**Kick-off: small flexible bionic continuum arm with a three-finger gripper**

University laboratories want a small arm for research on grasping and on controlling continuous bending. They run the arms themselves and pay for repairs. We plan 200 a year.

The arm stands upright, on a bench or on a small vehicle, in dry rooms.

**Size**
- No more than 270 mm tall when straight, and 850 g.
- The base fits inside a 90 mm circle.
- With the gripper open, the gripper and the bending part pass through a 50 mm opening.

**Mounting**
- It stands free on a bench with nothing in the gripper.
- For full load, users screw it down from below with M4 screws. They drill their plates to suit.

**Motion**
- It bends at least 120° from upright in any direction.
- It carries 200 g, held at least 110 mm from the base's axis.
- It swings from 120° on one side to 120° on the other within 2 s.
- It returns to a taught point within 4 mm.
- It knows its posture at switch-on, without being straightened by hand.
- Sessions last up to two hours.

**Grip**
- It holds round objects from 6 to 25 mm across.
- It opens or closes within 3 s.
- It keeps hold if the power fails.

**Connections**
- The laboratories have 12 V, 60 W adapters with a 5.5 x 2.1 mm plug.
- The host computer connects by USB-C.

**Repair**
- The gripper comes off with hand tools and goes back at the same angle.
- A broken finger can be changed alone.

# The design

**What the arm must withstand**

The gripper's pads will sit about 76 mm beyond the last bending joint. With the curve chosen below, they reach furthest out near 100° of bend, 128 mm from the axis. There 200 g gives 0.2 × 9.81 × 0.128 = 0.25 N m at the root.

The arm's own springs are the other load. I estimate 0.41 N m at 135°, to be measured. In an upright arm, gravity pulls with the bend and the springs push against it. The hardest drive case is therefore full bend with an empty gripper.

**What bends, and what pulls it**

Air chambers would need a pump and valves, and the air's give would make it harder to return to a taught point. Cords pulled from the base keep the bending motors out of the moving part.

Three cords at 120° reach every direction. A fourth adds no freedom, and four servos stalled at 1.5 A would draw 6 A from a 5 A supply. Three and the gripper draw 3 × 1.5 + 0.21 = 4.7 A.

Discs on a spring-steel rod would be the simplest column. Bending 112 mm through 135° means a radius of 47 mm. At 0.7% strain the rod could be only 0.66 mm thick. Fully bent it would spring back with just 0.04 N m, too little to keep its curve under the payload's 0.25 N m.

A thicker rod would stay bent, so compression and springing get separate pieces. Twenty-five acetal vertebrae, with a special one at each end, rock on hollow balls of 3.4 mm radius. Two trunnions on each ball lie in forks above, so a gap bends both ways but twists only within their 0.1 mm play. The hollow shaft on the axis takes up that twist, about 1° for 100 N mm. A silicone cushion in each of the 26 gaps is the spring.

**Where the curve lies**

The tendons fix only the sum of the angles. The payload's moment is 0.25 N m at the root but 0.15 N m at the wrist, so an even stack would lean at its foot first. I make the nine lowest cushions harder, 80 Shore A against 60.

At 135° a hard gap takes 1.2° and a soft one 7.3°. A soft gap closes on its fence at 1.5 / 9.95 rad = 8.6°. The price is reach: an even curve would hold the load at about 148 mm.

**Torque from drum to wrist**

The tendons run 10.6 mm from the axis and wind on drums of 5.2 mm pitch radius. A servo gives 0.45 N m continuously and 1.39 N m at stall, which is 87 N and 267 N of pull. The braided HMPE cord is rated at 650 N, 2.4 times the stall pull.

In the least favourable direction, full bend needs 0.41 / (0.0106 × cos 30°) = 45 N, plus 20 N of preload. Holding that takes at most 65 × 0.0052 = 0.34 N m. Moving it also has to overcome friction at the idlers and in the vertebrae, which I put at a third of the pull. That makes about 0.5 N m, a short load well under stall.

One tendon at stall with a neighbour at half pull presses the balls with 400 N. On about 15 mm² of socket that is 27 MPa. All three stalled would double it, close to what acetal stands, so the controller must prevent that.

**Turning the cords up inside 75 mm**

Three 34 × 20 mm servos stand as a pinwheel in a 69 mm bore. Each drum's journal runs in an 8 × 12 mm ball bearing in the frame, which takes the cord's side pull. The pull acts 2 to 3 mm above the bearing's middle, so the servo's shaft still has to steady the drum against up to 0.8 N m at stall. Its maker must confirm that load before release.

A cord leaves its drum 15.6 mm out along its rib. The idler that turns it up the column reaches out to 16.2 mm, so on a direct path it would run into the drum's flanges. I lead the cord outward under the rib, round an idler at 27.3 mm, and back inside the rib.

The idlers are bronze on 2 mm hardened pins. Their pitch diameter is nine times the cord's, which suits braided fibre better than steel rope. At stall the outer bore carries 2 × 267 / (2 × 2.3) = 116 MPa, for short moments only. The bronze's permitted pressure, and how long a stall may last, have still to be settled.

**Weight where it helps**

About its rim, a steel base of some 600 g holds the arm down with 0.6 × 9.81 × 0.037 = 0.22 N m. The payload at full reach tips it with 0.18 N m, and the gripper adds about 0.04. That only just balances, hence three M4 threads in the floor. With aluminium in place of the steel, the base would weigh about half as much.

**A grip that stays shut**

A grip cord up the arm could creep open without power. I put a 12 × 10 mm gearmotor in the wrist instead. Its M3 screw draws a brass plunger down 3 mm, and three pairs of links swing the fingers in.

The screw's lead angle is 3.4°, well under the friction angle of about 6° for greased brass on steel, so it locks. Six turns at 1,200° a second take 1.8 s.

The screw pulls with about 110 N, which a thrust bearing passes to the barrel rather than the gearbox. The tip of each pad moves 13.5 mm, so a finger presses there with 110 × 3 / (3 × 13.5) = 8 N on average, and about 5 N when nearly closed. With a friction coefficient of 0.5, 200 g needs 1.3 N a finger.

**Wires and posture**

A wire at the tendons' radius would have to change length by 25 mm each way. Eight thin wires therefore run up a hollow flexible shaft on the axis, where length stays constant.

A servo knows its drum within one turn, which is 177° of bend, while the range is 270°. An accelerometer in the wrist tells which turn it is.

**Making 200 a year**

- **Base and wrist metal:** turned or milled from bar, tube and laser-cut blanks, with no moulds or dies to pay back. The barrel, levers, drums and drum caps are 7075 aluminium.
- **Vertebrae:** 5,000 a year justify an injection mould. It parts along the middle of the helical rib.
- **Cushions:** 5,200 a year, pressed in silicone.
- **End vertebrae and fingers:** printed in resin, since their shapes are intricate and their numbers small.
- **Links and levers:** laser-cut, then reamed.

Servos, gearmotor, bearings, flexible shaft, spliced tendons and connectors are bought.

**Putting it together and taking it apart**

Posts, shell and main board go on the floor plate. Servos, drums, tendons and deck form one unit that drops in on three screws. The column is built from the tip down, pressed with 120 N onto its balls, and its shaft clamped in that state so that the balls carry the load. The tendons are then drawn through and hung on toggle pins at the wrist.

Three set screws and one plug release the gripper, and a pin in the cuff restores its angle. One M1.6 screw releases a finger. Three deck screws free the arm and winches together.

**Check against the brief**

- **Height, 270 mm:** met, 239 mm.
- **Mass, 850 g:** met, 750 g.
- **Base in a 90 mm circle:** met, 79 mm including the power jack.
- **50 mm opening:** met, 43 mm across the open fingers.
- **Stands free when empty:** met, 0.22 N m against about 0.04. M4 threads provided.
- **Bend, 120°:** met, 135°.
- **200 g at 110 mm:** met on torque and reach, 128 mm, when screwed down.
- **Swing in 2 s:** about 1.3 s by calculation, with the servo slowed to 380° a second by its load. To be tested.
- **Return within 4 mm:** to be tested. Cord friction and stretch decide it.
- **Posture at switch-on:** provided for on a level base; to be tested.
- **Two-hour sessions:** holding torque, 0.34 N m, is within the continuous 0.45. Moving near full bend takes about 0.5, so the permitted share of such moves must be worked out. Twelve vents let heat out. Temperature is to be tested.
- **Objects of 6 to 25 mm:** met. The pads close to 4.7 mm and open to 28.8 mm at their narrowest.
- **Grip in 3 s:** met, 1.8 s.
- **Hold without power:** met by the screw.
- **Supply, 12 V and 60 W:** met, 57 W with everything stalled. The jack and USB-C port fit.
- **Repair:** met for gripper and fingers.

The weak spots stay open. The pads come down only to about 50 mm above the floor, so objects must stand on something; we have yet to ask the laboratories whether that suits them. A load shifts the curve, and no sensor along the column sees it, so the shift under 200 g needs calculating against the 4 mm. The arm has no brake, so it may lose its pose if the power fails. That hazard calls for brakes on the winches, unless the buyer agrees to do without. A new tendon means taking off the column and opening the base.

design.py (build123d, millimetres) builds the pieces and their assembly, and ends with product, the parts list, where each made piece names the folder of its shop programs. Its other words: bodies: what moves as one, the first standing still; joins: how the copies of a body hold; joints: a tree, each at 0 in the pose drawn; stops: copies that meet at the end of a range; loops: pins that close a linkage; couples: gears, screws, belts and cables; cables: drawn only; order: each copy with the way it comes from, and how far; show: about six seconds of the product at work; carries: the load of its use; yearly: how many are made in a year; spec: the ratings, loads, sizes and flows of such a product; drives: what moves each axis; tools: tool points with their payload. Part 1 of 3:

FILE: design.py
"""Tendon-driven continuum arm: a vented drum with three winches, one flexible segment, and a three-finger gripper."""

import functools
import math

from build123d import *


# ---------------------------------------------------------------- base (heights from the floor)
BASE_D = 75
BASE_H = 31
SHELL_BORE = 69
RIM_R = 0.6
LEAD_IN = 0.3
SLIP = 0.1  # play on the diameter of a pilot
LIP_D, LIP_H = 74, 0.6
FLOOR_T = 1
RING_BORE, RING_CORD, RING_GAP = 69, 1, 0.8  # an O-ring under the deck presses the shell onto the lip
TENDON_ANGLES = (-90, 30, 150)  # front, right and left; each has a winch, a deck rib and two idlers

VENT_W = 1.5
VENT_Z = (7, 24)
VENT_FIRST, VENT_STEP = 30, 15  # degrees round the drum, from the front
VENT_RUN = (-8.4, 4.6)  # foot and head of a vent, across that line
VENT_COUNT = 6  # a side
VENTS = [(-90 + side * (VENT_FIRST + k * VENT_STEP), side) for side in (1, -1) for k in range(VENT_COUNT)]

BOARD_Z, BOARD_T = 1.2, 0.8
BOARD_TOP = BOARD_Z + BOARD_T
USB_W, USB_H, USB_L = 8.94, 3.26, 7.35
USB_MOUTH = (8.34, 2.56, 6.2)  # USB Type-C
USB_FACE = -37.3
PORT_W, PORT_H = 9.4, 3.7
PORT_Z = BOARD_TOP + USB_H / 2
KEYWAY_W, KEYWAY_Y, KEYWAY_H, KEYWAY_R = 13, -36.2, 4, 1.6  # clocks the shell and clears the board's tab
RELIEF_D, RELIEF_Y = 3.2, -33.4  # lets the cutter into the corners beside the key
LIGHT_X, LIGHT_D, LIGHT_PITCH = 7.1, 1.5, 2.1
LIGHT_ZS = [13 + k * LIGHT_PITCH for k in range(4)]
LED_YS = [-31.5 + k * LIGHT_PITCH for k in range(4)]
PIPE_W, PIPE_T, PIPE_FOOT, PIPE_FOOT_W = 0.8, 1, BOARD_TOP + 1, 1.3  # each pipe widens over its LED
JACK_ANGLE, JACK_Z, JACK_SEAT, JACK_SEAT_D, JACK_THREAD, JACK_FLATS = 45, 14, 37.1, 10.2, (8, 1), 9  # 5.5 x 2.1 power jack; the tapped wall is its nut

SERVO_L, SERVO_W, SERVO_H, SERVO_R = 34, 20, 23, 2.5
SERVO_AXIS = 9.5  # output shaft from the near end
SERVO_HOLES = [(x, y) for x in (-7.5, 22.5) for y in (-8, 8)]
SERVO_TOP = 25.7  # its underside is 0.7 over the board
FILM_T, FILM_INSET = 0.1, 0.3  # a film under each servo insulates it from the board
SERVO_HEAD, SERVO_FLOAT = (3.8, 1.3), 0.4  # low heads in wide holes: a servo settles to its drum's bearing before it is tightened
SERVO_SKEW = 25  # the three servos stand as a pinwheel
SPLINE_TEETH, SPLINE_D, SPLINE_ROOT, SPLINE_H = 25, 4.95, 4.5, 2.8  # 25T servo spline
SERVO_RATED, SERVO_STALL, SERVO_SPEED = 0.45, 1.39, 600  # N m, N m, degrees a second

TENDON_D = 0.6
DRUM_R = 5.2  # to the middle of the tendon: 267 N at stall
DRUM_AT = (15.6, -DRUM_R)  # along and beside its deck rib
DRUM_FLANGE_D, DRUM_FLANGE_T, DRUM_GROOVE_W = 11.8, 0.35, 2.3
DRUM_FOOT, DRUM_SHOULDER_D, DRUM_STEP, DRUM_TIGHT = 0.3, 9, 0.1, 0.006  # the journal is a k5 seat
CHIP_ROOM_D, CHIP_ROOM_W = 5.2, 0.6  # an undercut behind the spline takes the broach's chips, so the drum seats on a clean floor
# The tendon's eye lies round the stem of the drum's cap, which shuts it in, and leaves between two round noses
BOLLARD_D, BOLLARD_PILOT, EYE_ROOM, NOSE_ANGLE = 4.8, 0.4, 0.8, 24
BEARING_BORE, BEARING_D, BEARING_W, BEARING_Z = 8, 12, 2.5, 0.1  # MR128, just clear of the servo
DRUM_GROOVE_Z = BEARING_Z + BEARING_W + DRUM_STEP + DRUM_FLANGE_T
BARREL_Z = DRUM_GROOVE_Z + DRUM_GROOVE_W  # the cap stands on its stem, and is the upper flange
DRUM_H = BARREL_Z + DRUM_FLANGE_T
EYE_FLOOR, EYE_WALL_TOP = BARREL_Z - EYE_ROOM, BARREL_Z - SLIP
DEAD_WRAP = 360  # degrees of tendon that stay on a drum; it then holds 910 at most, and has room for 1020
DRUM_ROOF, RIB_RELIEF = 31.6, (9.3, 22)  # collar and ribs are relieved over the drums

FRAME_Z, DECK_Z = 20, 28
FRAME_D, DECK_D = SHELL_BORE - 0.2, 71.9
NEST_PLAY, NEST_MIDDLE_D, NEST_CORNER_D = 0.2, 42, 7
LEAD_HOLE_D, BARB_ROOM_D = 9, 10  # the deck takes a split bush for the gripper's lead, and the frame clears its barb
DRUM_HOLE_D, CHANNEL_W = 12.4, 2.6
POST_D, POST_R, POST_SINK, POST_THREAD = 7, 30.5, 1, 7
PAD_H, PAD_IN, PAD_SPAN, PAD_R = 4, 26.8, (-12, 4.5), 1
MOUNT_AT = (30.3, -7.5)  # three M4 threads: it stands alone, but is bolted down for 200 g at full reach
DOWEL_AT = (30, -9)  # a dowel and two screws make one unit of deck and frame
BOARD_SCREW_R, BOARD_SCREW_ANGLE, BOSS_D = 20.4, 17, 5
NUT_D, NUT_H, NUT_HOLE_D = 3.3, 2.5, 2.2  # M1.6 nuts, soldered on the board
BOARD_R, BOARD_SHIFT = 34.2, 3.3  # the board goes in off centre and slides forward into the port
TAB_W, TAB_Y = 11, -36.1
SERVO_SOCKETS = [(-29.8, -2.9, -25), (13.6, -25.1, 90), (15.9, 22.9, 135)]  # x, y, angle; the wires leave on a socket's -y side
SERVO_COILS, POWER_COIL = [(-29, 3.5), (13.5, -26.5), (14.2, 26.3)], (19, 18.5)  # where the leads' slack lies
POWER_SOCKET, GRIP_SOCKET = (21.6, 18.7, -45), (-0.5, -0.2, -25)
SOCKET_L, SOCKET_H, SOCKET_PITCH, SOCKET_WIRE_Z = 4.5, 1.6, 1.2, 1  # Molex Pico-EZmate
SH_SIZE = (10, 2.9, 4.25)  # JST SH, eight ways
LEAD_D, LEAD_BEND = 0.7, 2.2  # 28 AWG
PLUG_GRIP = 0.04  # a plug is this much wider than its socket

RIB_W, RIB_IN, RIB_OUT = 8, 5.2, 32.5
RIB_TOP, RIB_KNEE, RIB_SLOPE, RIB_EDGE_R = 38.1, 15, 10, 0.5
RIB_ROOF = 0.75
RIB_FOOT_IN, RIB_FOOT_Z, RIB_FOOT_R = 23.5, 28.6, 1.6
RIB_SLOT, RIB_VENT, RIB_VENT_W, RIB_VENT_Z = (9.4, 31.1), (9.2, 15.7), 2.8, 35.6  # room for the idlers, and the tendon's way up
RIB_SCREW_AT = 7.2
PIN_D, PIN_TIGHT, PIN_FREE = 2, 1.98, 2.03  # a pin, and its holes
IDLER_R, IDLER_D, IDLER_W, IDLER_GROOVE_R = 2.7, 5.8, 2.3, 0.5  # the idlers run greased on their pins
IDLER_BEVEL = 0.3  # the rims clear the round ends of their slot
OUTER_IDLER = (27.3, 32)

COLLAR_D, COLLAR_TOP = 31.5, 52
FLANGE_D, FLANGE_T = 46, 1.2
COLLAR_BORE, SEAT_D, SEAT_Z = 23, 25, 44
COLLAR_SCREW_R, COLLAR_SCREW_ANGLE = 13.6, 48
ROOT_SET_Z, ROOT_SET_ANGLE = 47.2, -20
ROOT_SET_L, ROOT_SET_TIP = 3, 12.1  # the set screws bear on three flats of the steel root plate
ROOT_TOP, ROOT_HUB_D, ROOT_HUB_Z, TAIL_SET_Z = 48.5, 10, 39.4, 41.7
ROOT_PILOT, ROOT_DOWEL_AT = (18.4, 1), (4.5, 5.4)  # they centre and clock the root vertebra

# ---------------------------------------------------------------- flexible segment
PITCH = 4.3
FLIGHT_D, FLIGHT_T = 23.8, 1.3
CORE_D = 19.9
LINE_R, LINE_COUNT, LINE_HOLE_D, CORD_D = 10.6, 18, 1.0, 0.4
SPLIT_ANGLE, SPLIT_GAP = 100, 3  # each vertebra carries one turn of the rib, which starts and ends at the back
HUB_D, HUB_Z = 9.4, (-1.85, 1.7)
BALL_R, BALL_H, SOCKET_R, SPINE_BORE = 3.4, 2.3, 3.45, 4.5  # the sockets are greased
TRUNNION_D, TRUNNION_SLIDE = 1.6, 0.7  # two trunnions on each ball lie in the forks of the next vertebra
FORK_W, FORK_DROP, FORK_ROOM = 3.6, 0.4, (4.2, 1.05)
SLIT_R, WEB_SPAN = 5.7, (80, 268)  # the ends of the turn clear the neighbours' hubs
FENCE_T, FENCE_H = 0.8, 1.5  # a fence on each turn seats the cushion and keeps it off the tendons; it meets the next turn at 8.6 degrees
LUG_ANGLE, LUG_SIZE = 7.5, (2.6, 0.8, 1.2)  # a lug at the start of each turn clocks the cushions
CUSHION_BORE, CUSHION_SQUEEZE, CUSHION_START, CUSHION_NUB_D = 11.6, 0.08, 11.5, 1.3
HARD_CUSHION_D, SOFT_CUSHION_D = 18.1, 16.8  # 80 and 60 Shore A; at full bend a soft one fills 88% of its room
SPINE_D, SPINE_ID, TAIL_FLAT = 4, 2.4, 1.7  # a hollow flexible shaft takes the twist, about 1 degree for 100 N mm
SPINE_FLANGE = (8.6, 6.4, 1.5)  # across, between its flats, and thick
WIRE_D, WIRE_R = 0.45, 0.7  # eight wires lie in a ring inside the shaft
ROOT_Z = 50
# The segment is a stack of keyed vertebrae that rock on hollow balls round the shaft, with a silicone cushion in each gap
GRADES = 9 * ["Hard"] + 17 * ["Soft"]
GAP_ANGLES = [{"Hard": 0.6, "Soft": 3.54}[grade] for grade in GRADES]
GAPS = len(GAP_ANGLES)
POSE_BEND, FULL_BEND = sum(GAP_ANGLES), 135
LINE_ANGLES = [TENDON_ANGLES[0] + k * 360 // LINE_COUNT for k in range(LINE_COUNT)]
INNER_IDLER = (LINE_R + IDLER_R, 34.7)
# Degrees of a drum for one degree of bend. Bend A, to the left, is the left winch against the right; bend B, to the front, is the front winch against both.
DRUM_PER_B = LINE_R / DRUM_R
DRUM_PER_A = DRUM_PER_B * math.cos(math.radians(30))
WRAPS = [DEAD_WRAP + FULL_BEND * DRUM_PER_B + side * POSE_BEND * DRUM_PER_A for side in (0, -1, 1)]

# ---------------------------------------------------------------- wrist and gripper (heights from the mouth of the cuff)
TIP_TURNS = 3  # the tip vertebra carries the last turns of the rib
TIP_DROP = 2 + (TIP_TURNS - 1) * PITCH  # the first of them lies this far under the cuff
WRIST_CLOCK = -4
FINGER_ANGLES = (90, 210, 330)
CUFF_D, CUFF_L = 27, 13.5
BARREL_D, BARREL_TOP = 23.6, 29.5
CUFF_SET_Z = 6.5
CUFF_SET_L, SET_GROOVE_W = 4, 3.15  # the set screws bear in a groove
KEY_ANGLE, KEY_L, KEY_FLOOR = 90, 5, 5.3  # a pin in the cuff and a slot in the tip plate clock the gripper
TIP_Z, TIP_FLANGE_D, TIP_FLANGE_T = 0.1, 24, 1.5
TIP_RING_D, TIP_BORE, TIP_TOP, CUFF_MOUTH = 19.4, 16.4, 8.7, 4.2
TIP_PILOT, TIP_PEG = (18.4, 0.8), (100, 9, 1.8)  # they centre and clock the tip plate: across and deep; angle, radius and across
TOGGLE_L, TOGGLE_Z = 4, TIP_Z + TIP_FLANGE_T + PIN_D / 2  # each tendon's eye hangs on a pin, in line with its pull
EYE_SLOT, LEG_SLOT = (3.6, 1.5), 2.8  # for the eye's legs, in the tip plate and in the last turn
CHAMBER_Z = -8  # floor of the room behind the motor, for the tilt board, the plug and a turn of slack
TILT_D, TILT_FLAT, TILT_HOLE_D = 16, 7.2, 4
TILT_PADS = {"SDA": 0, "SCL": 315, "+3V3": 225, "GND": 180}  # degrees round the tilt board
TILT_TAPS = {"+3V3": 255, "GND": 285}  # the encoder's supply goes on from here
TILT_PAD_R, SLACK_R, SLACK_Z = 5.2, 6.9, -5.75
SPIGOT_D, SPIGOT_L, SPIGOT_TIGHT, BARREL_BORE = 21, 4, 0.05, 18
MOTOR_SIZE, MOTOR_STACK = (12, 10), (9, 12, 3.5)  # gearbox, motor and encoder
MOTOR_BUSH, MOTOR_SCREW_X, MOTOR_SCREW_SEAT, HEAD_ROOM_D = (4, 0.7), 4.5, 28.5, 3.2
MOTOR_SEAT = (15.7, 2)  # centres the gearbox by its corners
GUIDE_D, GUIDE_TOP = 8, 32.1
PLUNGER_D, PLUNGER_Z = 4.6, 31
STROKE, OVERTRAVEL = 3, 0.15  # the pads close to a 4.7 circle
BUFFER_BORE, BUFFER_T, BUFFER_ROOM_D, BUFFER_SINK = 3.2, 1.5, 5.3, 0.8  # a greased rubber buffer ends the stroke each way
THRUST_BORE, THRUST_D, THRUST_H, THRUST_WASHER = 3, 6, 2.8, 0.8  # F3-6M: the grip's 110 N go from the screw's collar through it into the barrel
THRUST_COLLAR_D, THRUST_COLLAR_H = 5.8, 2
THRUST_TOP = PLUNGER_Z - STROKE - BUFFER_T
THRUST_COLLAR_Z = THRUST_TOP - THRUST_H - THRUST_COLLAR_H
MOTOR_FACE = THRUST_COLLAR_Z - SLIP - MOTOR_BUSH[1]
LEAD_PITCH, LEAD_L = 0.5, 25  # the motor's shaft is an M3 screw
HEAD_Z, HEAD_FLAT, HEAD_R, HEAD_BEVEL = (38.1, 41.7), 3.2, (4.1, 6.2), 2.9
HEAD_RELIEF_D, HEAD_RELIEF_AT = 1.6, 3.3  # lets the cutter in beside each ear
CAP_D, CAP_R = 7.3, 1.5
CAP_Z = HEAD_Z[1] - BUFFER_SINK + BUFFER_T + OVERTRAVEL
CAP_H = MOTOR_FACE + LEAD_L - CAP_Z
PIVOT, EAR = (8, 31.5), (5.2, 39.9)  # from the axis, and height
EYE_R, LEVER_T, LINK_T, SIDE_PLAY, CHEEK_T = 1.8, 2.5, 1, 0.1, 1.15
LINK_L, LINK_W, LINK_ANGLE = 13.5, 2.2, 36
KNUCKLE = (EAR[0] + LINK_L * math.cos(math.radians(LINK_ANGLE)), EAR[1] + LINK_L * math.sin(math.radians(LINK_ANGLE)))
LEVER_W, LEVER_ELBOW = 3.2, (14.9, 40.4)
SPINE_U, SPINE_Z = (15, 18), (40.4, 46)
TANG_U, TANG_TOP, TANG_PLAY = (15.9, 17.4), 57.3, 0.1
# Sections of a finger: height, inner face, back, half width, half width of the back, depth of the bevel between them.
FINGER_ROWS = [(35.3, 16, 21.2, 6.4, 4.3, 1), (37.3, 13.2, 21, 6.4, 4.3, 1), (47.8, 12.6, 20, 5.7, 3.9, 1), (59.4, 14.9, 18.5, 4.4, 3.2, 0.7), (66.8, 16.3, 17.4, 3.5, 3.1, 0.3)]
FINGER_WALL, BLOCK_U, BLOCK_Z, BLOCK_W = 1, 14.8, 53.6, 5.2
FINGER_WINDOWS = [
    [(19, 43.3), (16.2, 38.7), (19.4, 37.3)],
    [(18.2, 46.3), (14.8, 45.3), (14.8, 41)],
    [(17.4, 55.9), (14.8, 47), (17.7, 48)],
    [(17.3, 59.9), (15.9, 57.6), (15.8, 56.4), (17.4, 58.8)],
    [(17.2, 62.4), (16.3, 60.9), (16.2, 59.9), (17.3, 61.5)],
]
NOTCH_W, NOTCH_TOP = 5.6, 41.4
BRIDGE_W, FINGER_SCREW_Z, FINGER_SCREW_SEAT = 5, 43.8, 18.8
FLUTE_W, FLUTE_Z, FLUTE_DEPTH = 2.4, (58.5, 63.5), 0.4
GRIP_PAD_T, GRIP_PAD_INSET = 0.5, 0.2

CLEARANCE = {1.6: 1.8, 2: 2.2, 2.5: 2.7, 3: 3.2}
THREAD_PITCH = {1.6: 0.35, 2: 0.4, 2.5: 0.45, 3: 0.5, 4: 0.7}
SINK_D = {d: round(2.24 * d, 2) for d in (1.6, 2, 2.5, 3)}  # ISO 10642
UP = (Align.CENTER, Align.CENTER, Align.MIN)
DOWN = (Align.CENTER, Align.CENTER, Align.MAX)


# ---------------------------------------------------------------- places
def turned(angle, x, y=0.0):
    c, s = math.cos(math.radians(angle)), math.sin(math.radians(angle))
    return (x * c - y * s, x * s + y * c)


def facing(angle, r, z):
    """A plane at radius r that looks outward, with y up."""
    return Plane((*turned(angle, r), z), x_dir=(*turned(angle + 90, 1), 0), z_dir=(*turned(angle, 1), 0))


def helix_z(angle):
    """Height of the rib over the middle of its vertebra, at an angle in the arm's frame."""
    return PITCH * ((angle - SPLIT_ANGLE) % 360 - 180) / 360


def finger_row(z):
    a, b = next(((a, b) for a, b in zip(FINGER_ROWS, FINGER_ROWS[1:]) if z <= b[0]), FINGER_ROWS[-2:])
    return tuple(p + (q - p) * (z - a[0]) / (b[0] - a[0]) for p, q in zip(a, b))


RIBS = [Rot(0, 0, a) for a in TENDON_ANGLES]
WINCHES = [rib * Pos(*DRUM_AT) * Rot(0, 0, -90 - SERVO_SKEW) for rib in RIBS]
DRUM_XY = [turned(a, *DRUM_AT) for a in TENDON_ANGLES]
SERVO_SCREW_XY = [tuple((winch * Pos(*hole)).position)[:2] for winch in WINCHES for hole in SERVO_HOLES]
POST_XY = [turned(a - SERVO_SKEW, POST_R) for a in TENDON_ANGLES]
MOUNT_XY = [turned(a - SERVO_SKEW, *MOUNT_AT) for a in TENDON_ANGLES]
*FRAME_SCREW_XY, DOWEL_XY = [turned(a - SERVO_SKEW, *DOWEL_AT) for a in TENDON_ANGLES]
BOARD_SCREW_XY = [turned(a + BOARD_SCREW_ANGLE, BOARD_SCREW_R) for a in TENDON_ANGLES]
RIB_SCREW_XY = [turned(a, RIB_SCREW_AT) for a in TENDON_ANGLES]
COLLAR_SCREW_XY = [turned(a + COLLAR_SCREW_ANGLE, COLLAR_SCREW_R) for a in TENDON_ANGLES]
LINE_XY = [turned(a, LINE_R) for a in LINE_ANGLES]
ROOT_SET_ANGLES = [a + ROOT_SET_ANGLE for a in TENDON_ANGLES]
CUFF_SET_TIP = CUFF_D / 2 - 0.1 - CUFF_SET_L
SLOT_CEILING = Plane((RIB_KNEE, 0, RIB_TOP), x_dir=Vector(1, 0, 0).rotate(Axis.Y, RIB_SLOPE), z_dir=Vector(0, 0, 1).rotate(Axis.Y, RIB_SLOPE)).offset(-RIB_ROOF)

VERTEBRAE = [Pos(0, 0, ROOT_Z)]  # the root vertebra, the plain ones and the tip vertebra
PIVOTS = []
for gap_angle in GAP_ANGLES:
    PIVOTS.append(VERTEBRAE[-1] * Pos(0, 0, PITCH / 2) * Rot(0, -gap_angle, 0))
    VERTEBRAE.append(PIVOTS[-1] * Pos(0, 0, PITCH / 2))
TIP = VERTEBRAE[-1] * Pos(0, 0, TIP_DROP)
WRIST = TIP * Rot(0, 0, WRIST_CLOCK)
FINGERS = [WRIST * Rot(0, 0, a) for a in FINGER_ANGLES]
PAD_ROWS = FINGER_ROWS[-2:]
PAD_L = math.dist(PAD_ROWS[0][:2], PAD_ROWS[1][:2])
PAD_WAY = Vector(PAD_ROWS[1][1] - PAD_ROWS[0][1], 0, PAD_ROWS[1][0] - PAD_ROWS[0][0]).normalized()
PAD_PLANE = Plane((PAD_ROWS[0][1], 0, PAD_ROWS[0][0]), x_dir=PAD_WAY, z_dir=(-PAD_WAY.Z, 0, PAD_WAY.X))


# ---------------------------------------------------------------- shared sketches and features
def half_section(*corners):
    """Half the section of a round piece, from (r, z) corners; a third number chamfers that corner, or rounds it if negative."""
    with BuildSketch() as section:
        with BuildLine():
            Polyline(*[c[:2] for c in corners], close=True)
        make_face()
        for r, z, size in (c for c in corners if len(c) == 3):
            corner = section.vertices().sort_by_distance((r, z, 0))[0]
            chamfer(corner, size) if size > 0 else fillet(corner, -size)
    return Plane.XZ * section.sketch


def one_turn(section, start=SPLIT_GAP, end=360 - SPLIT_GAP):
    """A section swept along one right-handed turn of the rib's helix, between two angles from the split."""
    path = Edge.make_helix(PITCH, PITCH * (end - start) / 360, LINE_R)
    return Pos(0, 0, helix_z(SPLIT_ANGLE + start)) * Rot(0, 0, SPLIT_ANGLE + start) * Solid.sweep(section.face(), path, is_frenet=True)


def on_helix(angle, r):
    """A place in the middle of the rib, at an angle from the split; its x points outward."""
    return Rot(0, 0, SPLIT_ANGLE + angle) * Pos(r, 0, helix_z(SPLIT_ANGLE + angle))


def spline_outline(play=0.0):
    return [turned(k * 180 / SPLINE_TEETH, ((SPLINE_ROOT if k % 2 else SPLINE_D) + play) / 2) for k in range(2 * SPLINE_TEETH)]


def rib_plan(start, play=0.0, inner_r=RIB_FOOT_R):
    """A deck rib from above, from radius start to its round end."""
    with BuildSketch() as plan:
        with Locations((start - play, 0)):
            Rectangle(RIB_OUT - RIB_W / 2 - start + play, RIB_W + 2 * play, align=(Align.MIN, Align.CENTER))
        with Locations((RIB_OUT - RIB_W / 2, 0)):
            Circle(RIB_W / 2 + play)
        fillet(plan.vertices().group_by(Axis.X)[0], inner_r + play)
    return plan.sketch


# ---------------------------------------------------------------- base
def shell_section():
    bore, rebate = SHELL_BORE / 2, (DECK_D + SLIP) / 2
    return half_section((bore, LIP_H, LEAD_IN), (BASE_D / 2, LIP_H, LEAD_IN), (BASE_D / 2, BASE_H, -RIM_R), (rebate, BASE_H, 0.2), (rebate, DECK_Z - RING_GAP), (bore, DECK_Z - RING_GAP, LEAD_IN))


def keyway_plan(play=0.0):
    with BuildSketch() as plan:
        with Locations((0, KEYWAY_Y + play)):
            RectangleRounded(KEYWAY_W - 2 * play, 8, KEYWAY_R - play, align=(Align.CENTER, Align.MIN))
    return plan.sketch


def vent_outline(side):
    with BuildSketch() as outline:
        SlotCenterPoint((side * sum(VENT_RUN) / 2, sum(VENT_Z) / 2), (side * VENT_RUN[1], VENT_Z[1]), VENT_W)
    return outline.sketch


def make_shell():
    with BuildPart() as shell:
        revolve(shell_section(), Axis.Z)
        for angle, side in VENTS:
            extrude(facing(angle, BASE_D / 2, 0) * vent_outline(side), -5, mode=Mode.SUBTRACT)
        with BuildSketch(facing(-90, BASE_D / 2, 0)):
            with Locations((0, PORT_Z)):
                SlotOverall(PORT_W, PORT_H)
            with Locations(*[(LIGHT_X, z) for z in LIGHT_ZS]):
                Circle(LIGHT_D / 2)
        extrude(amount=-5, mode=Mode.SUBTRACT)
        extrude(keyway_plan(), KEYWAY_H, mode=Mode.SUBTRACT)
        with Locations(facing(JACK_ANGLE, JACK_SEAT, JACK_Z)):
            Cylinder(JACK_SEAT_D / 2, 1, align=UP, mode=Mode.SUBTRACT)
            Cylinder(JACK_THREAD[0] / 2, 5, align=DOWN, mode=Mode.SUBTRACT)
    return shell.part


def pad_plan():
    """The three pads of the bottom plate, which centre the shell and carry the posts."""
    with BuildSketch() as plan:
        with PolarLocations(0, 3, TENDON_ANGLES[0] - SERVO_SKEW):
            with Locations((PAD_IN, PAD_SPAN[0])):
                Rectangle(BASE_D / 2 - PAD_IN, PAD_SPAN[1] - PAD_SPAN[0], align=Align.MIN)
        Circle((SHELL_BORE - SLIP) / 2, mode=Mode.INTERSECT)
        fillet(plan.vertices(), PAD_R)
    return plan.sketch


def floor_plan():
    with BuildSketch() as plan:
        Circle((SHELL_BORE - SLIP) / 2)
        add(keyway_plan(SLIP / 2))
        with Locations(*[(side * (KEYWAY_W - SLIP + RELIEF_D) / 2, RELIEF_Y) for side in (1, -1)]):
            Circle(RELIEF_D / 2, mode=Mode.SUBTRACT)
    return plan.sketch


def make_bottom_plate():
    with BuildPart() as plate:
        Cylinder(LIP_D / 2, LIP_H, align=UP)
        extrude(floor_plan(), FLOOR_T)
        extrude(pad_plan(), PAD_H)
        with Locations(*BOARD_SCREW_XY):
            Cylinder(BOSS_D / 2, BOARD_Z, align=UP)
        with Locations(*MOUNT_XY):
            Hole(4 / 2)
        for size, places in ((3, POST_XY), (1.6, BOARD_SCREW_XY)):
            with Locations(*[Pos(*p) * Rot(180, 0, 0) for p in places]):
                CounterSinkHole(CLEARANCE[size] / 2, SINK_D[size] / 2, counter_sink_angle=90)
    return plate.part


POST_L = FRAME_Z + POST_SINK - PAD_H


def post_section():
    return half_section((3 / 2, 0), (POST_D / 2, 0, LEAD_IN), (POST_D / 2, POST_L, LEAD_IN), (3 / 2, POST_L), (3 / 2, POST_L - POST_THREAD), (2.5 / 2, POST_L - POST_THREAD), (2.5 / 2, POST_THREAD), (3 / 2, POST_THREAD))


def make_post():
    with BuildPart() as post:
        revolve(post_section(), Axis.Z)
    return post.part


def nest_plan():
    """The pocket under the frame in which the three servos sit."""
    with BuildSketch() as plan:
        with Locations(*WINCHES):
            with Locations((SERVO_L / 2 - SERVO_AXIS, 0)):
                RectangleRounded(SERVO_L + 2 * NEST_PLAY, SERVO_W + 2 * NEST_PLAY, SERVO_R + NEST_PLAY)
            with Locations((SERVO_L - SERVO_AXIS - 1, SERVO_W / 2 - 1)):
                Circle(NEST_CORNER_D / 2)
        Circle(NEST_MIDDLE_D / 2)
    return plan.sketch


SERVO_SCREW_SEAT = DECK_Z - SERVO_HEAD[1] - SLIP


def make_drive_frame():
    with BuildPart() as frame:
        with Locations((0, 0, FRAME_Z)):
            Cylinder(FRAME_D / 2, DECK_Z - FRAME_Z, align=UP)
        extrude(Plane.XY.offset(FRAME_Z) * nest_plan(), SERVO_TOP - FRAME_Z, mode=Mode.SUBTRACT)
        with Locations((0, 0, DECK_Z)):
            Hole(BARB_ROOM_D / 2)
            with Locations(*DRUM_XY):
                CounterSinkHole(BEARING_D / 2, BEARING_D / 2 + LEAD_IN, counter_sink_angle=90)
            with Locations(*SERVO_SCREW_XY):
                CounterBoreHole((2 + SERVO_FLOAT) / 2, (SERVO_HEAD[0] + SERVO_FLOAT) / 2, DECK_Z - SERVO_SCREW_SEAT)
            with Locations(*FRAME_SCREW_XY):
                Hole(2.5 / 2)
            with Locations(DOWEL_XY):
                Hole(PIN_TIGHT / 2)
        with Locations(*[Pos(*p, FRAME_Z) * Rot(180, 0, 0) for p in POST_XY]):
            CounterBoreHole(CLEARANCE[3] / 2, (POST_D + SLIP) / 2, POST_SINK)
    return frame.part


def channel_plan():
    with BuildSketch() as plan:
        SlotCenterPoint(((DRUM_AT[0] + OUTER_IDLER[0]) / 2, 0), (OUTER_IDLER[0], 0), CHANNEL_W)
    return plan.sketch


DECK_DOWEL_DEPTH = 2.2


def make_deck():
    with BuildPart() as deck:
        with Locations((0, 0, DECK_Z)):
            Cylinder(DECK_D / 2, BASE_H - DECK_Z, align=UP)
        for rib in RIBS:
            extrude(rib * rib_plan(RIB_FOOT_IN, SLIP / 2), BASE_H, mode=Mode.SUBTRACT)
            extrude(rib * channel_plan(), BASE_H, mode=Mode.SUBTRACT)
        with Locations((0, 0, BASE_H)):
            Hole(LEAD_HOLE_D / 2)
            with Locations(*DRUM_XY):
                Hole(DRUM_HOLE_D / 2)
            for size, places in ((3, POST_XY), (2.5, FRAME_SCREW_XY)):
                with Locations(*places):
                    CounterSinkHole(CLEARANCE[size] / 2, SINK_D[size] / 2, counter_sink_angle=90)
        for size, places in ((2, RIB_SCREW_XY), (2.5, COLLAR_SCREW_XY)):
            with Locations(*[Pos(*p, DECK_Z) * Rot(180, 0, 0) for p in places]):
                CounterSinkHole(CLEARANCE[size] / 2, SINK_D[size] / 2, counter_sink_angle=90)
        with Locations((*DOWEL_XY, DECK_Z)):
            Cylinder((PIN_D + SLIP) / 2, DECK_DOWEL_DEPTH, align=UP, mode=Mode.SUBTRACT)
    return deck.part


def idler_slot_plan():
    """The idlers' slot, in the plane of its ceiling."""
    ends = [SLOT_CEILING.to_local_coords(Vector(u, 0, z)).X for u, z in zip(RIB_SLOT, (INNER_IDLER[1], OUTER_IDLER[1]))]
    with BuildSketch() as plan:
        with Locations((sum(ends) / 2, 0)):
            SlotOverall(ends[1] - ends[0], CHANNEL_W)
    return plan.sketch


def rib_vent_plan():
    with BuildSketch() as plan:
        with Locations((sum(RIB_VENT) / 2, 0)):
            SlotOverall(RIB_VENT[1] - RIB_VENT[0], RIB_VENT_W)
    return plan.sketch


def sloping_rib():
    """The rib with its slope and its rounded edge carried on to the inner end."""
    with BuildPart() as rib:
        extrude(Plane.XY.offset(BASE_H) * rib_plan(RIB_IN), COLLAR_TOP - BASE_H)
        split(bisect_by=SLOT_CEILING.offset(RIB_ROOF), keep=Keep.BOTTOM)
        fillet(rib.faces().filter_by(SLOT_CEILING).edges(), RIB_EDGE_R)
    return rib.part


def make_idler_housing():
    with BuildPart() as housing:
        add(sloping_rib())
        split(bisect_by=Plane.XY.offset(RIB_TOP), keep=Keep.BOTTOM)
        extrude(Plane.XY.offset(RIB_FOOT_Z) * rib_plan(RIB_FOOT_IN), BASE_H - RIB_FOOT_Z)
        extrude(SLOT_CEILING * idler_slot_plan(), -12, mode=Mode.SUBTRACT)
        extrude(Plane.XY.offset(RIB_TOP) * rib_vent_plan(), RIB_VENT_Z - RIB_TOP, mode=Mode.SUBTRACT)
        with Locations((sum(RIB_RELIEF) / 2, 0, DRUM_ROOF)):
            Box(RIB_RELIEF[1] - RIB_RELIEF[0], RIB_W, DRUM_ROOF - BASE_H, align=DOWN, mode=Mode.SUBTRACT)
        with Locations((RIB_SCREW_AT, 0, RIB_TOP)):
            Hole(2 / 2)
        with BuildSketch(Plane.XZ):
            with Locations(OUTER_IDLER, INNER_IDLER):
                Circle(PIN_TIGHT / 2)
        extrude(amount=RIB_W, both=True, mode=Mode.SUBTRACT)
    return housing.part


IDLER_GROOVE_AT = IDLER_R - TENDON_D / 2 + IDLER_GROOVE_R


def make_idler():
    with BuildPart() as idler:
        with BuildSketch(Plane.XZ) as section:
            with Locations((PIN_FREE / 2, 0)):
                Rectangle((IDLER_D - PIN_FREE) / 2, IDLER_W, align=(Align.MIN, Align.CENTER))
            chamfer(section.vertices().group_by(Axis.X)[-1], IDLER_BEVEL)
            with Locations((IDLER_GROOVE_AT + 1, 0)):
                SlotCenterToCenter(2, 2 * IDLER_GROOVE_R, mode=Mode.SUBTRACT)
        revolve(axis=Axis.Z)
    return idler.part


DRUM_BARREL_D, EYE_POCKET_D, BOLLARD_FOOT = 2 * DRUM_R - TENDON_D, BOLLARD_D + 2 * EYE_ROOM, EYE_FLOOR - BOLLARD_PILOT


def drum_section():
    journal, flange, barrel, pilot = (BEARING_BORE + DRUM_TIGHT) / 2, DRUM_FLANGE_D / 2, DRUM_BARREL_D / 2, (BOLLARD_D + SLIP) / 2
    shoulder, hole = BEARING_Z + BEARING_W, CLEARANCE[2] / 2
    return half_section((hole, DRUM_FOOT), (journal, DRUM_FOOT, LEAD_IN), (journal, shoulder), (DRUM_SHOULDER_D / 2, shoulder), (DRUM_SHOULDER_D / 2, shoulder + DRUM_STEP), (flange, shoulder + DRUM_STEP),
                        (flange, DRUM_GROOVE_Z), (barrel, DRUM_GROOVE_Z), (barrel, EYE_FLOOR), (pilot, EYE_FLOOR), (pilot, BOLLARD_FOOT), (hole, BOLLARD_FOOT))


def eye_wall_plan():
    """The barrel's wall round the tendon's eye, which ends in two round noses."""
    with BuildSketch() as plan:
        with BuildLine(mode=Mode.PRIVATE):
            middle = CenterArc((0, 0), (DRUM_BARREL_D + EYE_POCKET_D) / 4, NOSE_ANGLE, 360 - 2 * NOSE_ANGLE)
        SlotArc(middle, (DRUM_BARREL_D - EYE_POCKET_D) / 2)
    return plan.sketch


def make_drum():
    with BuildPart() as drum:
        revolve(drum_section(), Axis.Z)
        extrude(Plane.XY.offset(EYE_FLOOR) * eye_wall_plan(), EYE_WALL_TOP - EYE_FLOOR, dir=(0, 0, 1))
        with BuildSketch():
            Polygon(*spline_outline(), align=None)
        extrude(amount=SPLINE_H, mode=Mode.SUBTRACT)
        with Locations((0, 0, SPLINE_H)):
            Cylinder(CHIP_ROOM_D / 2, CHIP_ROOM_W, align=DOWN, mode=Mode.SUBTRACT)
    return drum.part


def make_drum_cap():
    with BuildPart() as cap:
        revolve(half_section((0, BOLLARD_FOOT), (BOLLARD_D / 2, BOLLARD_FOOT), (BOLLARD_D / 2, BARREL_Z), (DRUM_FLANGE_D / 2, BARREL_Z), (DRUM_FLANGE_D / 2, DRUM_H), (0, DRUM_H)), Axis.Z)
        with Locations((0, 0, DRUM_H)):
            CounterSinkHole(CLEARANCE[2] / 2, SINK_D[2] / 2, counter_sink_angle=90)
    return cap.part


def servo_film_outline():
    with BuildSketch() as outline:
        with Locations((SERVO_L / 2 - SERVO_AXIS, 0)):
            RectangleRounded(SERVO_L - 2 * FILM_INSET, SERVO_W - 2 * FILM_INSET, SERVO_R - FILM_INSET)
    return outline.sketch


def make_servo_film():
    with BuildPart() as film:
        extrude(servo_film_outline(), FILM_T)
    return film.part


COLLAR_THREAD = 6
NOTCH_ROOF, NOTCH_SPAN = RIB_TOP + SLIP, RIB_W + 2 * SLIP


def collar_section():
    top = BASE_H + FLANGE_T
    return half_section((COLLAR_BORE / 2, BASE_H), (FLANGE_D / 2, BASE_H), (FLANGE_D / 2, top, -0.5), (COLLAR_D / 2, top, -0.4), (COLLAR_D / 2, COLLAR_TOP, LEAD_IN),
                        (SEAT_D / 2, COLLAR_TOP, 0.5), (SEAT_D / 2, SEAT_Z), (COLLAR_BORE / 2, SEAT_Z))


def make_collar():
    with BuildPart() as collar:
        revolve(collar_section(), Axis.Z)
        with Locations(*RIBS):
            Box(FLANGE_D, NOTCH_SPAN, NOTCH_ROOF, align=(Align.MIN, Align.CENTER, Align.MIN), mode=Mode.SUBTRACT)
        with Locations(*[(*p, DRUM_ROOF) for p in DRUM_XY]):
            Cylinder(DRUM_HOLE_D / 2, DRUM_ROOF - BASE_H, align=DOWN, mode=Mode.SUBTRACT)
        with Locations(*[(*p, BASE_H) for p in COLLAR_SCREW_XY]):
            Cylinder(2.5 / 2, COLLAR_THREAD, align=UP, mode=Mode.SUBTRACT)
            Cylinder(2.05 / 2, COLLAR_THREAD + 1.5, align=UP, mode=Mode.SUBTRACT)
        with Locations(*[facing(a, 0, ROOT_SET_Z) for a in ROOT_SET_ANGLES]):
            Cylinder(3 / 2, COLLAR_D, align=UP, mode=Mode.SUBTRACT)
    return collar.part


def board_outline():
    """Round, less what it needs to slide forward past the pads, with a tab for the USB socket."""
    with BuildSketch() as outline:
        Circle(BOARD_R)
        with Locations((0, -BOARD_SHIFT)):
            Circle(BOARD_R, mode=Mode.INTERSECT)
        for angle in TENDON_ANGLES:
            inward, along = turned(SERVO_SKEW - angle, 0, -BOARD_SHIFT)
            first, last = PAD_SPAN[0] + min(along, 0) - 0.5, PAD_SPAN[1] + max(along, 0) + 0.5
            with Locations(Rot(0, 0, angle - SERVO_SKEW) * Pos(PAD_IN + min(inward, 0) - 0.5, first)):
                RectangleRounded(15, last - first, 1, align=Align.MIN, mode=Mode.SUBTRACT)
        with Locations((0, TAB_Y)):
            RectangleRounded(TAB_W, 8, 1, align=(Align.CENTER, Align.MIN))
    return outline.sketch


def make_main_board():
    with BuildPart() as board:
        extrude(board_outline(), BOARD_T)
        with Locations(*BOARD_SCREW_XY):
            Hole(NUT_HOLE_D / 2)
    return board.part


def light_guide_outline():
    """Four light pipes from the LEDs to the holes in the shell (x is the robot's y, y its z), tied by a bar that lies on the wall."""
    wall = -math.sqrt((SHELL_BORE / 2) ** 2 - (LIGHT_X + PIPE_T / 2) ** 2)
    face = -math.sqrt((BASE_D / 2) ** 2 - (LIGHT_X + PIPE_T / 2) ** 2)
    centre = (wall + PIPE_W, LIGHT_ZS[0] - (LED_YS[0] - wall - PIPE_W))
    with BuildSketch() as outline:
        for y, z in zip(LED_YS, LIGHT_ZS):
            with BuildSketch(mode=Mode.PRIVATE) as bend:
                with Locations(centre):
                    Circle(y - centre[0] + PIPE_W / 2)
                    Circle(y - centre[0] - PIPE_W / 2, mode=Mode.SUBTRACT)
                    Rectangle(20, 20, align=Align.MIN, mode=Mode.INTERSECT)
            add(bend.sketch)
            Polygon((y - PIPE_FOOT_W / 2, PIPE_FOOT), (y + PIPE_FOOT_W / 2, PIPE_FOOT), (y + PIPE_W / 2, centre[1]), (y - PIPE_W / 2, centre[1]), align=None)
            with Locations((face, z)):
                Rectangle(centre[0] - face, PIPE_W, align=(Align.MIN, Align.CENTER))
        with Locations((wall, LIGHT_ZS[0])):
            Rectangle(PIPE_W, LIGHT_ZS[-1] - LIGHT_ZS[0], align=Align.MIN)
    return outline.sketch


def make_light_guide():
    with BuildPart() as guide:
        extrude(light_guide_outline(), PIPE_T)
    return guide.part


# ---------------------------------------------------------------- flexible segment
def fence_section(foot):
    """The fence, from the height foot over the middle of the rib."""
    with BuildSketch(Plane.XZ) as section:
        with Locations((CORE_D / 2, foot)):
            Rectangle(FENCE_T, FLIGHT_T / 2 + FENCE_H - foot, align=(Align.MAX, Align.MIN))
    return section.sketch


@functools.cache
def flight(fenced):
    """One turn of the rib, with a slit at each end to clear the hubs above and below."""
    with BuildSketch(Plane.XZ) as section:
        with Locations((FLIGHT_D / 2, 0)):
            SlotOverall(FLIGHT_D / 2, FLIGHT_T, align=(Align.MAX, Align.CENTER))
        with Locations((HUB_D / 2 - 0.2, 0)):
            Rectangle(4, FLIGHT_T, align=(Align.MIN, Align.CENTER))
        if fenced:
            add(Plane.XZ.to_local_coords(fence_section(0)))
    with BuildPart() as turn:
        add(one_turn(section.sketch))
        with BuildSketch():
            Circle(SLIT_R)
            Polygon((0, 0), *[turned(SPLIT_ANGLE + a, FLIGHT_D) for a in (WEB_SPAN[0], sum(WEB_SPAN) / 2, WEB_SPAN[1])], align=None, mode=Mode.SUBTRACT)
        extrude(amount=2 * PITCH, both=True, mode=Mode.SUBTRACT)
    return turn.part


def cushion_lug():
    with BuildPart() as lug:
        with Locations(on_helix(LUG_ANGLE, (CORE_D - FENCE_T) / 2)):
            Box(LUG_SIZE[0], LUG_SIZE[1], FLIGHT_T / 2 + LUG_SIZE[2], align=(Align.MAX, Align.CENTER, Align.MIN))
    return lug.part


def ball_hub(foot):
    """A hub from the height foot up, with the ball and trunnions on which the next vertebra rocks, and room for its forks."""
    with BuildPart() as hub:
        with Locations((0, 0, foot)):
            Cylinder(HUB_D / 2, HUB_Z[1] - foot, align=UP)
        with Locations((0, 0, FORK_ROOM[1])):
            Box(FORK_ROOM[0], HUB_D + 1, PITCH, align=UP, mode=Mode.SUBTRACT)
        with BuildSketch(Plane.XZ):
            with Locations((0, PITCH / 2)):
                Circle(TRUNNION_D / 2)
                Rectangle(TRUNNION_D, PITCH / 2, align=(Align.CENTER, Align.MAX))
        extrude(amount=HUB_D / 2 - 0.1, both=True)
        with BuildSketch(Plane.XZ):
            with BuildLine():
                arc = CenterArc((0, PITCH / 2), BALL_R, 0, math.degrees(math.asin(BALL_H / BALL_R)))
                Polyline(arc @ 1, (0, PITCH / 2 + BALL_H), (0, 0), (BALL_R, 0), arc @ 0)
            make_face()
        revolve(axis=Axis.Z)
    return hub.part


def forks():
    """Two forks under the hub, which reach past the middle of the ball below."""
    with BuildPart() as pair:
        with BuildSketch(Plane.XY.offset(HUB_Z[0])):
            Circle(HUB_D / 2)
            Circle(SOCKET_R + 0.15, mode=Mode.SUBTRACT)
            Rectangle(FORK_W, HUB_D + 1, mode=Mode.INTERSECT)
        extrude(amount=-PITCH / 2 - FORK_DROP - HUB_Z[0])
    return pair.part


def socket_room():
    """The socket, and the trunnions' slot with its lead-in."""
    half = (TRUNNION_D + SLIP) / 2
    side = [(half + 0.15, -FORK_DROP - 0.1), (half, -0.1), (half, half + TRUNNION_SLIDE)]
    with BuildPart() as room:
        with Locations((0, 0, -PITCH / 2)):
            Sphere(SOCKET_R)
        with BuildSketch(Plane.XZ):
            with Locations((0, -PITCH / 2)):
                Polygon(*side, *[(-x, z) for x, z in side[::-1]], align=None)
        extrude(amount=HUB_D / 2 + 0.2, both=True)
    return room.part


def make_vertebra():
    with BuildPart() as vertebra:
        add(ball_hub(HUB_Z[0]))
        add(forks())
        add(flight(True))
        add(cushion_lug())
        add(socket_room(), mode=Mode.SUBTRACT)
        Hole(SPINE_BORE / 2)
        with Locations(*LINE_XY):
            Hole(LINE_HOLE_D / 2)
    return vertebra.part


def cushion_section(across):
    half = (PITCH - FLIGHT_T + CUSHION_SQUEEZE) / 2
    return half_section((CUSHION_BORE / 2, -half), (across / 2, -half), (across / 2, half), (CUSHION_BORE / 2, half))


def make_hard_cushion():
    with BuildPart() as cushion:
        add(one_turn(cushion_section(HARD_CUSHION_D), CUSHION_START))
    return cushion.part


def make_soft_cushion():
    """It is slim, and six nubs centre it in the fence."""
    with BuildPart() as cushion:
        add(one_turn(cushion_section(SOFT_CUSHION_D), CUSHION_START))
        with Locations(*[on_helix(a, (HARD_CUSHION_D - CUSHION_NUB_D) / 2 - 0.05) for a in range(20, 360, 60)]):
            Cylinder(CUSHION_NUB_D / 2, FENCE_H)
    return cushion.part


ROOT_FLOOR, ROOT_DOWEL_L, ROOT_DOWEL_PROUD = ROOT_TOP - ROOT_PILOT[1], 5, 2


def root_plate_section():
    rim, hub, bore = (SEAT_D - SLIP) / 2, ROOT_HUB_D / 2, (SPINE_D + SLIP / 2) / 2
    return half_section((bore, ROOT_HUB_Z), (hub, ROOT_HUB_Z, LEAD_IN), (hub, SEAT_Z), (rim, SEAT_Z, LEAD_IN), (rim, ROOT_TOP), (ROOT_PILOT[0] / 2, ROOT_TOP, 0.2), (ROOT_PILOT[0] / 2, ROOT_FLOOR), (bore, ROOT_FLOOR))


def make_root_plate():
    with BuildPart() as plate:
        revolve(root_plate_section(), Axis.Z)
        with Locations(*[(*p, SEAT_Z) for p in LINE_XY]):
            Hole(LINE_HOLE_D / 2, 10)
        with Locations((*ROOT_DOWEL_AT, ROOT_TOP)):
            Hole(PIN_TIGHT / 2, 10)
        with Locations(*[facing(a, ROOT_SET_TIP, ROOT_SET_Z) for a in ROOT_SET_ANGLES]):
            Box(10, 10, 2, align=UP, mode=Mode.SUBTRACT)
        with Locations(facing(-90, 0, TAIL_SET_Z)):
            Cylinder(3 / 2, ROOT_HUB_D / 2 + 1, align=UP, mode=Mode.SUBTRACT)
    return plate.part


def make_root_vertebra():
    """The first turn: only its ramp and fence, since it lies inside the collar."""
    floor, seat, fence = ROOT_FLOOR - ROOT_Z, ROOT_TOP - ROOT_Z, CORE_D / 2 - FENCE_T
    with BuildPart() as root:
        add(one_turn(half_section((SLIT_R, -2 * PITCH), (CORE_D / 2, -2 * PITCH), (CORE_D / 2, FLIGHT_T / 2 + FENCE_H), (fence, FLIGHT_T / 2 + FENCE_H), (fence, FLIGHT_T / 2), (SLIT_R, FLIGHT_T / 2))))
        split(bisect_by=Plane.XY.offset(seat), keep=Keep.TOP)
        revolve(half_section((0, floor), ((ROOT_PILOT[0] - 2 * SLIP) / 2, floor, 0.2), ((ROOT_PILOT[0] - 2 * SLIP) / 2, seat), (0, seat)), Axis.Z)
        add(ball_hub(floor))
        with Locations(on_helix(LUG_ANGLE, (CORE_D - FENCE_T) / 2) * Pos(0, 0, FLIGHT_T / 2)):
            Box(*LUG_SIZE, align=(Align.MAX, Align.CENTER, Align.MIN))
        Hole(SPINE_BORE / 2)
        with Locations((*ROOT_DOWEL_AT, floor)):
            Cylinder((PIN_D + SLIP) / 2, ROOT_DOWEL_PROUD + 0.5, align=UP, mode=Mode.SUBTRACT)
    return root.part


def spine_flange_outline(play=0.0):
    with BuildSketch() as outline:
        Circle((SPINE_FLANGE[0] + play) / 2)
        Rectangle(SPINE_FLANGE[0] + 1, SPINE_FLANGE[1] + play, mode=Mode.INTERSECT)
    return outline.sketch


def make_spine_flange():
    with BuildPart() as flange:
        extrude(spine_flange_outline(), SPINE_FLANGE[2])
        Hole((SPINE_D + SLIP / 2) / 2)
    return flange.part


def tilt_board_outline(play=0.0):
    """Round, with a flat that clocks it."""
    with BuildSketch() as outline:
        Circle((TILT_D + play) / 2)
        with Locations((0, -TILT_FLAT - play / 2)):
            Rectangle(TILT_D, 2, align=(Align.CENTER, Align.MAX), mode=Mode.SUBTRACT)
    return outline.sketch

def make_tilt_board():
    with BuildPart() as board:
        extrude(tilt_board_outline(), BOARD_T)
        Hole(TILT_HOLE_D / 2)
    return board.part


def eye_slot_plan(length, width):
    with BuildSketch() as plan:
        with PolarLocations(LINE_R, 3, TENDON_ANGLES[0]):
            SlotOverall(length, width, rotation=90)
    return plan.sketch


def make_tip_vertebra():
    top, floor, core, pilot = TIP_DROP + TIP_Z, TIP_DROP + CHAMBER_Z, CORE_D / 2, (TIP_PILOT[0] - SLIP) / 2
    with BuildPart() as tip:
        add(one_turn(half_section((SLIT_R + 0.2, 0), (core - 0.1, 0), (core - 0.1, PITCH + 1), (SLIT_R + 0.2, PITCH + 1)), SPLIT_GAP + 1, 360 - SPLIT_GAP - 1))
        add(flight(False))
        add(one_turn(half_section((SOCKET_R + 0.5, 0.6), (SLIT_R + 1, 0.6), (SLIT_R + 1, PITCH + 0.5), (SOCKET_R + 0.5, PITCH + 0.5)), SPLIT_GAP + 2, WEB_SPAN[1] + 10))  # solid in to the hub, so that no resin is trapped
        for k in range(1, TIP_TURNS):
            add(Pos(0, 0, k * PITCH) * flight(False))
        split(bisect_by=Plane.XY.offset(top), keep=Keep.BOTTOM)
        revolve(half_section((0, HUB_Z[0]), (HUB_D / 2, HUB_Z[0]), (HUB_D / 2, -0.4), (SLIT_R - 0.4, 0.2), (SLIT_R - 0.4, HUB_Z[1]), (core, HUB_Z[1]), (core, top), (pilot, top),
                             (pilot, top + TIP_PILOT[1] - SLIP, 0.2), (0, top + TIP_PILOT[1] - SLIP)), Axis.Z)
        add(forks())
        with Locations((*turned(*TIP_PEG[:2]), top)):
            Cylinder(TIP_PEG[2] / 2, TIP_PILOT[1] - SLIP, align=UP)
        add(socket_room(), mode=Mode.SUBTRACT)
        with Locations((0, 0, floor + BOARD_T)):
            Cylinder(TIP_BORE / 2, TIP_DROP, align=UP, mode=Mode.SUBTRACT)
        extrude(Pos(0, 0, floor) * Rot(0, 0, WRIST_CLOCK) * tilt_board_outline(2 * SLIP), BOARD_T, mode=Mode.SUBTRACT)
        extrude(Plane.XY.offset(floor) * spine_flange_outline(2 * SLIP), -SPINE_FLANGE[2], mode=Mode.SUBTRACT)
        Hole(SPINE_BORE / 2)
        with Locations(*[(*p, top) for p in LINE_XY]):
            Hole(LINE_HOLE_D / 2)
        extrude(Plane.XY.offset(top) * eye_slot_plan(LEG_SLOT, LINE_HOLE_D + SLIP), -PITCH - 0.2, mode=Mode.SUBTRACT)
    return tip.part


# ---------------------------------------------------------------- wrist and gripper
CUFF_SET_ANGLES = [a + 180 for a in FINGER_ANGLES]


def tip_plate_section():
    top, pilot = TIP_Z + TIP_FLANGE_T, TIP_Z + TIP_PILOT[1]
    return half_section((TIP_BORE / 2, pilot), (TIP_PILOT[0] / 2, pilot), (TIP_PILOT[0] / 2, TIP_Z), (TIP_FLANGE_D / 2, TIP_Z), (TIP_FLANGE_D / 2, top, 0.2), (TIP_RING_D / 2, top),
                        (TIP_RING_D / 2, TIP_TOP, LEAD_IN), (TIP_BORE / 2, TIP_TOP, LEAD_IN))


def make_tip_plate():
    with BuildPart() as plate:
        revolve(tip_plate_section(), Axis.Z)
        with Locations(*LINE_XY):
            Hole(LINE_HOLE_D / 2)
        extrude(eye_slot_plan(*EYE_SLOT), TIP_TOP, mode=Mode.SUBTRACT)
        with Locations((*turned(*TIP_PEG[:2]), TIP_Z)):
            Cylinder((TIP_PEG[2] + 2 * SLIP) / 2, TIP_PILOT[1], align=UP, mode=Mode.SUBTRACT)
        with Locations(*[facing(a, 0, TOGGLE_Z) for a in TENDON_ANGLES]):
            Cylinder(PIN_TIGHT / 2, TIP_FLANGE_D, align=UP, mode=Mode.SUBTRACT)
        with Locations(Rot(0, 0, KEY_ANGLE + WRIST_CLOCK) * Pos(0, 0, KEY_FLOOR)):
            Box(TIP_RING_D, PIN_D + SLIP / 2, TIP_TOP, align=(Align.MIN, Align.CENTER, Align.MIN), mode=Mode.SUBTRACT)
        with BuildSketch(Plane.XZ):
            with Locations((CUFF_SET_TIP, CUFF_SET_Z)):
                Rectangle(1, SET_GROOVE_W, align=(Align.MIN, Align.CENTER))
        revolve(axis=Axis.Z, mode=Mode.SUBTRACT)
    return plate.part


def cuff_section():
    mouth, ring, stop = (TIP_FLANGE_D + 2 * SLIP) / 2, (TIP_RING_D + SLIP) / 2, BARREL_BORE / 2
    return half_section((mouth, 0, LEAD_IN), (CUFF_D / 2, 0, 0.2), (CUFF_D / 2, CUFF_L, 0.4), (SPIGOT_D / 2, CUFF_L, LEAD_IN), (SPIGOT_D / 2, CUFF_L - SPIGOT_L), (stop, CUFF_L - SPIGOT_L),
                        (stop, TIP_TOP), (ring, TIP_TOP), (ring, CUFF_MOUTH, 0.2), (mouth, CUFF_MOUTH))


def make_cuff():
    with BuildPart() as cuff:
        revolve(cuff_section(), Axis.Z)
        with Locations(*[facing(a, 0, CUFF_SET_Z) for a in CUFF_SET_ANGLES]):
            Cylinder(3 / 2, CUFF_D, align=UP, mode=Mode.SUBTRACT)
        with Locations(facing(KEY_ANGLE, 0, CUFF_SET_Z)):
            Cylinder(PIN_TIGHT / 2, CUFF_D, align=UP, mode=Mode.SUBTRACT)
    return cuff.part


LUG_TOP = PIVOT[1] + EYE_R
LUG_W = LEVER_T + 2 * SIDE_PLAY + 2 * CHEEK_T
MOTOR_SCREW_XY = [(-MOTOR_SCREW_X, 0), (MOTOR_SCREW_X, 0)]


def barrel_section():
    foot, spigot, guide, seat = CUFF_L - SPIGOT_L + 0.2, (SPIGOT_D + SPIGOT_TIGHT) / 2, (PLUNGER_D + SLIP) / 2, (THRUST_D + SLIP) / 2
    return half_section((BARREL_BORE / 2, foot, LEAD_IN), (spigot, foot, LEAD_IN), (spigot, CUFF_L), (BARREL_D / 2, CUFF_L), (BARREL_D / 2, BARREL_TOP, 0.2), (GUIDE_D / 2, BARREL_TOP), (GUIDE_D / 2, GUIDE_TOP),
                        (guide, GUIDE_TOP), (guide, THRUST_TOP + BUFFER_T), (BUFFER_ROOM_D / 2, THRUST_TOP + BUFFER_T), (BUFFER_ROOM_D / 2, THRUST_TOP), (seat, THRUST_TOP), (seat, MOTOR_FACE),
                        (MOTOR_SEAT[0] / 2, MOTOR_FACE), (MOTOR_SEAT[0] / 2, MOTOR_FACE - MOTOR_SEAT[1], LEAD_IN), (BARREL_BORE / 2, MOTOR_FACE - MOTOR_SEAT[1]))


def make_barrel():
    with BuildPart() as barrel:
        revolve(barrel_section(), Axis.Z)
        for angle in FINGER_ANGLES:
            for face in (-LUG_W / 2, LUG_W / 2 - CHEEK_T):
                with BuildSketch(Plane.XZ.rotated((0, 0, angle)).offset(face)):
                    with Locations(PIVOT):
                        Circle(EYE_R)
                        Rectangle(2 * EYE_R, PIVOT[1] - BARREL_TOP, align=(Align.CENTER, Align.MAX))
                        Circle(PIN_TIGHT / 2, mode=Mode.SUBTRACT)
                extrude(amount=CHEEK_T)
        with Locations(*[(*p, GUIDE_TOP) for p in MOTOR_SCREW_XY]):
            CounterBoreHole(CLEARANCE[1.6] / 2, HEAD_ROOM_D / 2, GUIDE_TOP - MOTOR_SCREW_SEAT, GUIDE_TOP - MOTOR_FACE)
    return barrel.part


PLUNGER_THREAD, PLUNGER_BORE = 6, 3.1


def plunger_section(head_r=BUFFER_ROOM_D / 2 + 0.3):
    """The stem, with a plain disc for the head."""
    thread_top = PLUNGER_Z + PLUNGER_THREAD
    return half_section((3 / 2, PLUNGER_Z), (PLUNGER_D / 2, PLUNGER_Z, 0.1), (PLUNGER_D / 2, HEAD_Z[0]), (head_r, HEAD_Z[0]), (head_r, HEAD_Z[1]), (BUFFER_ROOM_D / 2, HEAD_Z[1]),
                        (BUFFER_ROOM_D / 2, HEAD_Z[1] - BUFFER_SINK), (PLUNGER_BORE / 2, HEAD_Z[1] - BUFFER_SINK), (PLUNGER_BORE / 2, thread_top), (3 / 2, thread_top))


def head_plan(ear_end):
    """A blunt triangle with an ear on each side."""
    with BuildSketch() as plan:
        RegularPolygon(HEAD_FLAT, 3, major_radius=False, rotation=FINGER_ANGLES[0] + 180)
        Circle(HEAD_R[1], mode=Mode.INTERSECT)
        with PolarLocations(0, 3, FINGER_ANGLES[0]):
            Rectangle(ear_end, LEVER_T, align=(Align.MIN, Align.CENTER))
            with Locations(*[(HEAD_RELIEF_AT, side * (LEVER_T + HEAD_RELIEF_D) / 2) for side in (1, -1)]):
                Circle(HEAD_RELIEF_D / 2, mode=Mode.SUBTRACT)
        Circle(BUFFER_ROOM_D / 2 + 0.1, mode=Mode.SUBTRACT)
    return plan.sketch


def make_plunger():
    with BuildPart() as plunger:
        revolve(plunger_section(), Axis.Z)
        extrude(Plane.XY.offset(HEAD_Z[0]) * head_plan(EAR[0]), HEAD_Z[1] - HEAD_Z[0], dir=(0, 0, 1))
        for angle in FINGER_ANGLES:
            with BuildSketch(Plane.XZ.rotated((0, 0, angle))):
                with Locations(EAR):
                    Circle(EYE_R)
            extrude(amount=LEVER_T / 2, both=True)
            with BuildSketch(Plane.XZ.rotated((0, 0, angle))):
                with Locations(EAR):
                    Circle(PIN_FREE / 2)
                Polygon((-HEAD_R[0], HEAD_Z[0]), (-HEAD_R[1], HEAD_Z[0] + HEAD_BEVEL), (-HEAD_R[1], HEAD_Z[0]), align=None)
            extrude(amount=LEVER_T / 2 + 0.2, both=True, mode=Mode.SUBTRACT)
    return plunger.part


def stop_cap_section():
    return half_section((3 / 2, 0), (CAP_D / 2, 0), (CAP_D / 2, CAP_H, -CAP_R), (3 / 2, CAP_H))


def make_stop_cap():
    with BuildPart() as cap:
        revolve(stop_cap_section(), Axis.Z)
    return cap.part


def make_thrust_collar():
    with BuildPart() as collar:
        Cylinder(THRUST_COLLAR_D / 2, THRUST_COLLAR_H, align=UP)
        Hole(3 / 2)
    return collar.part
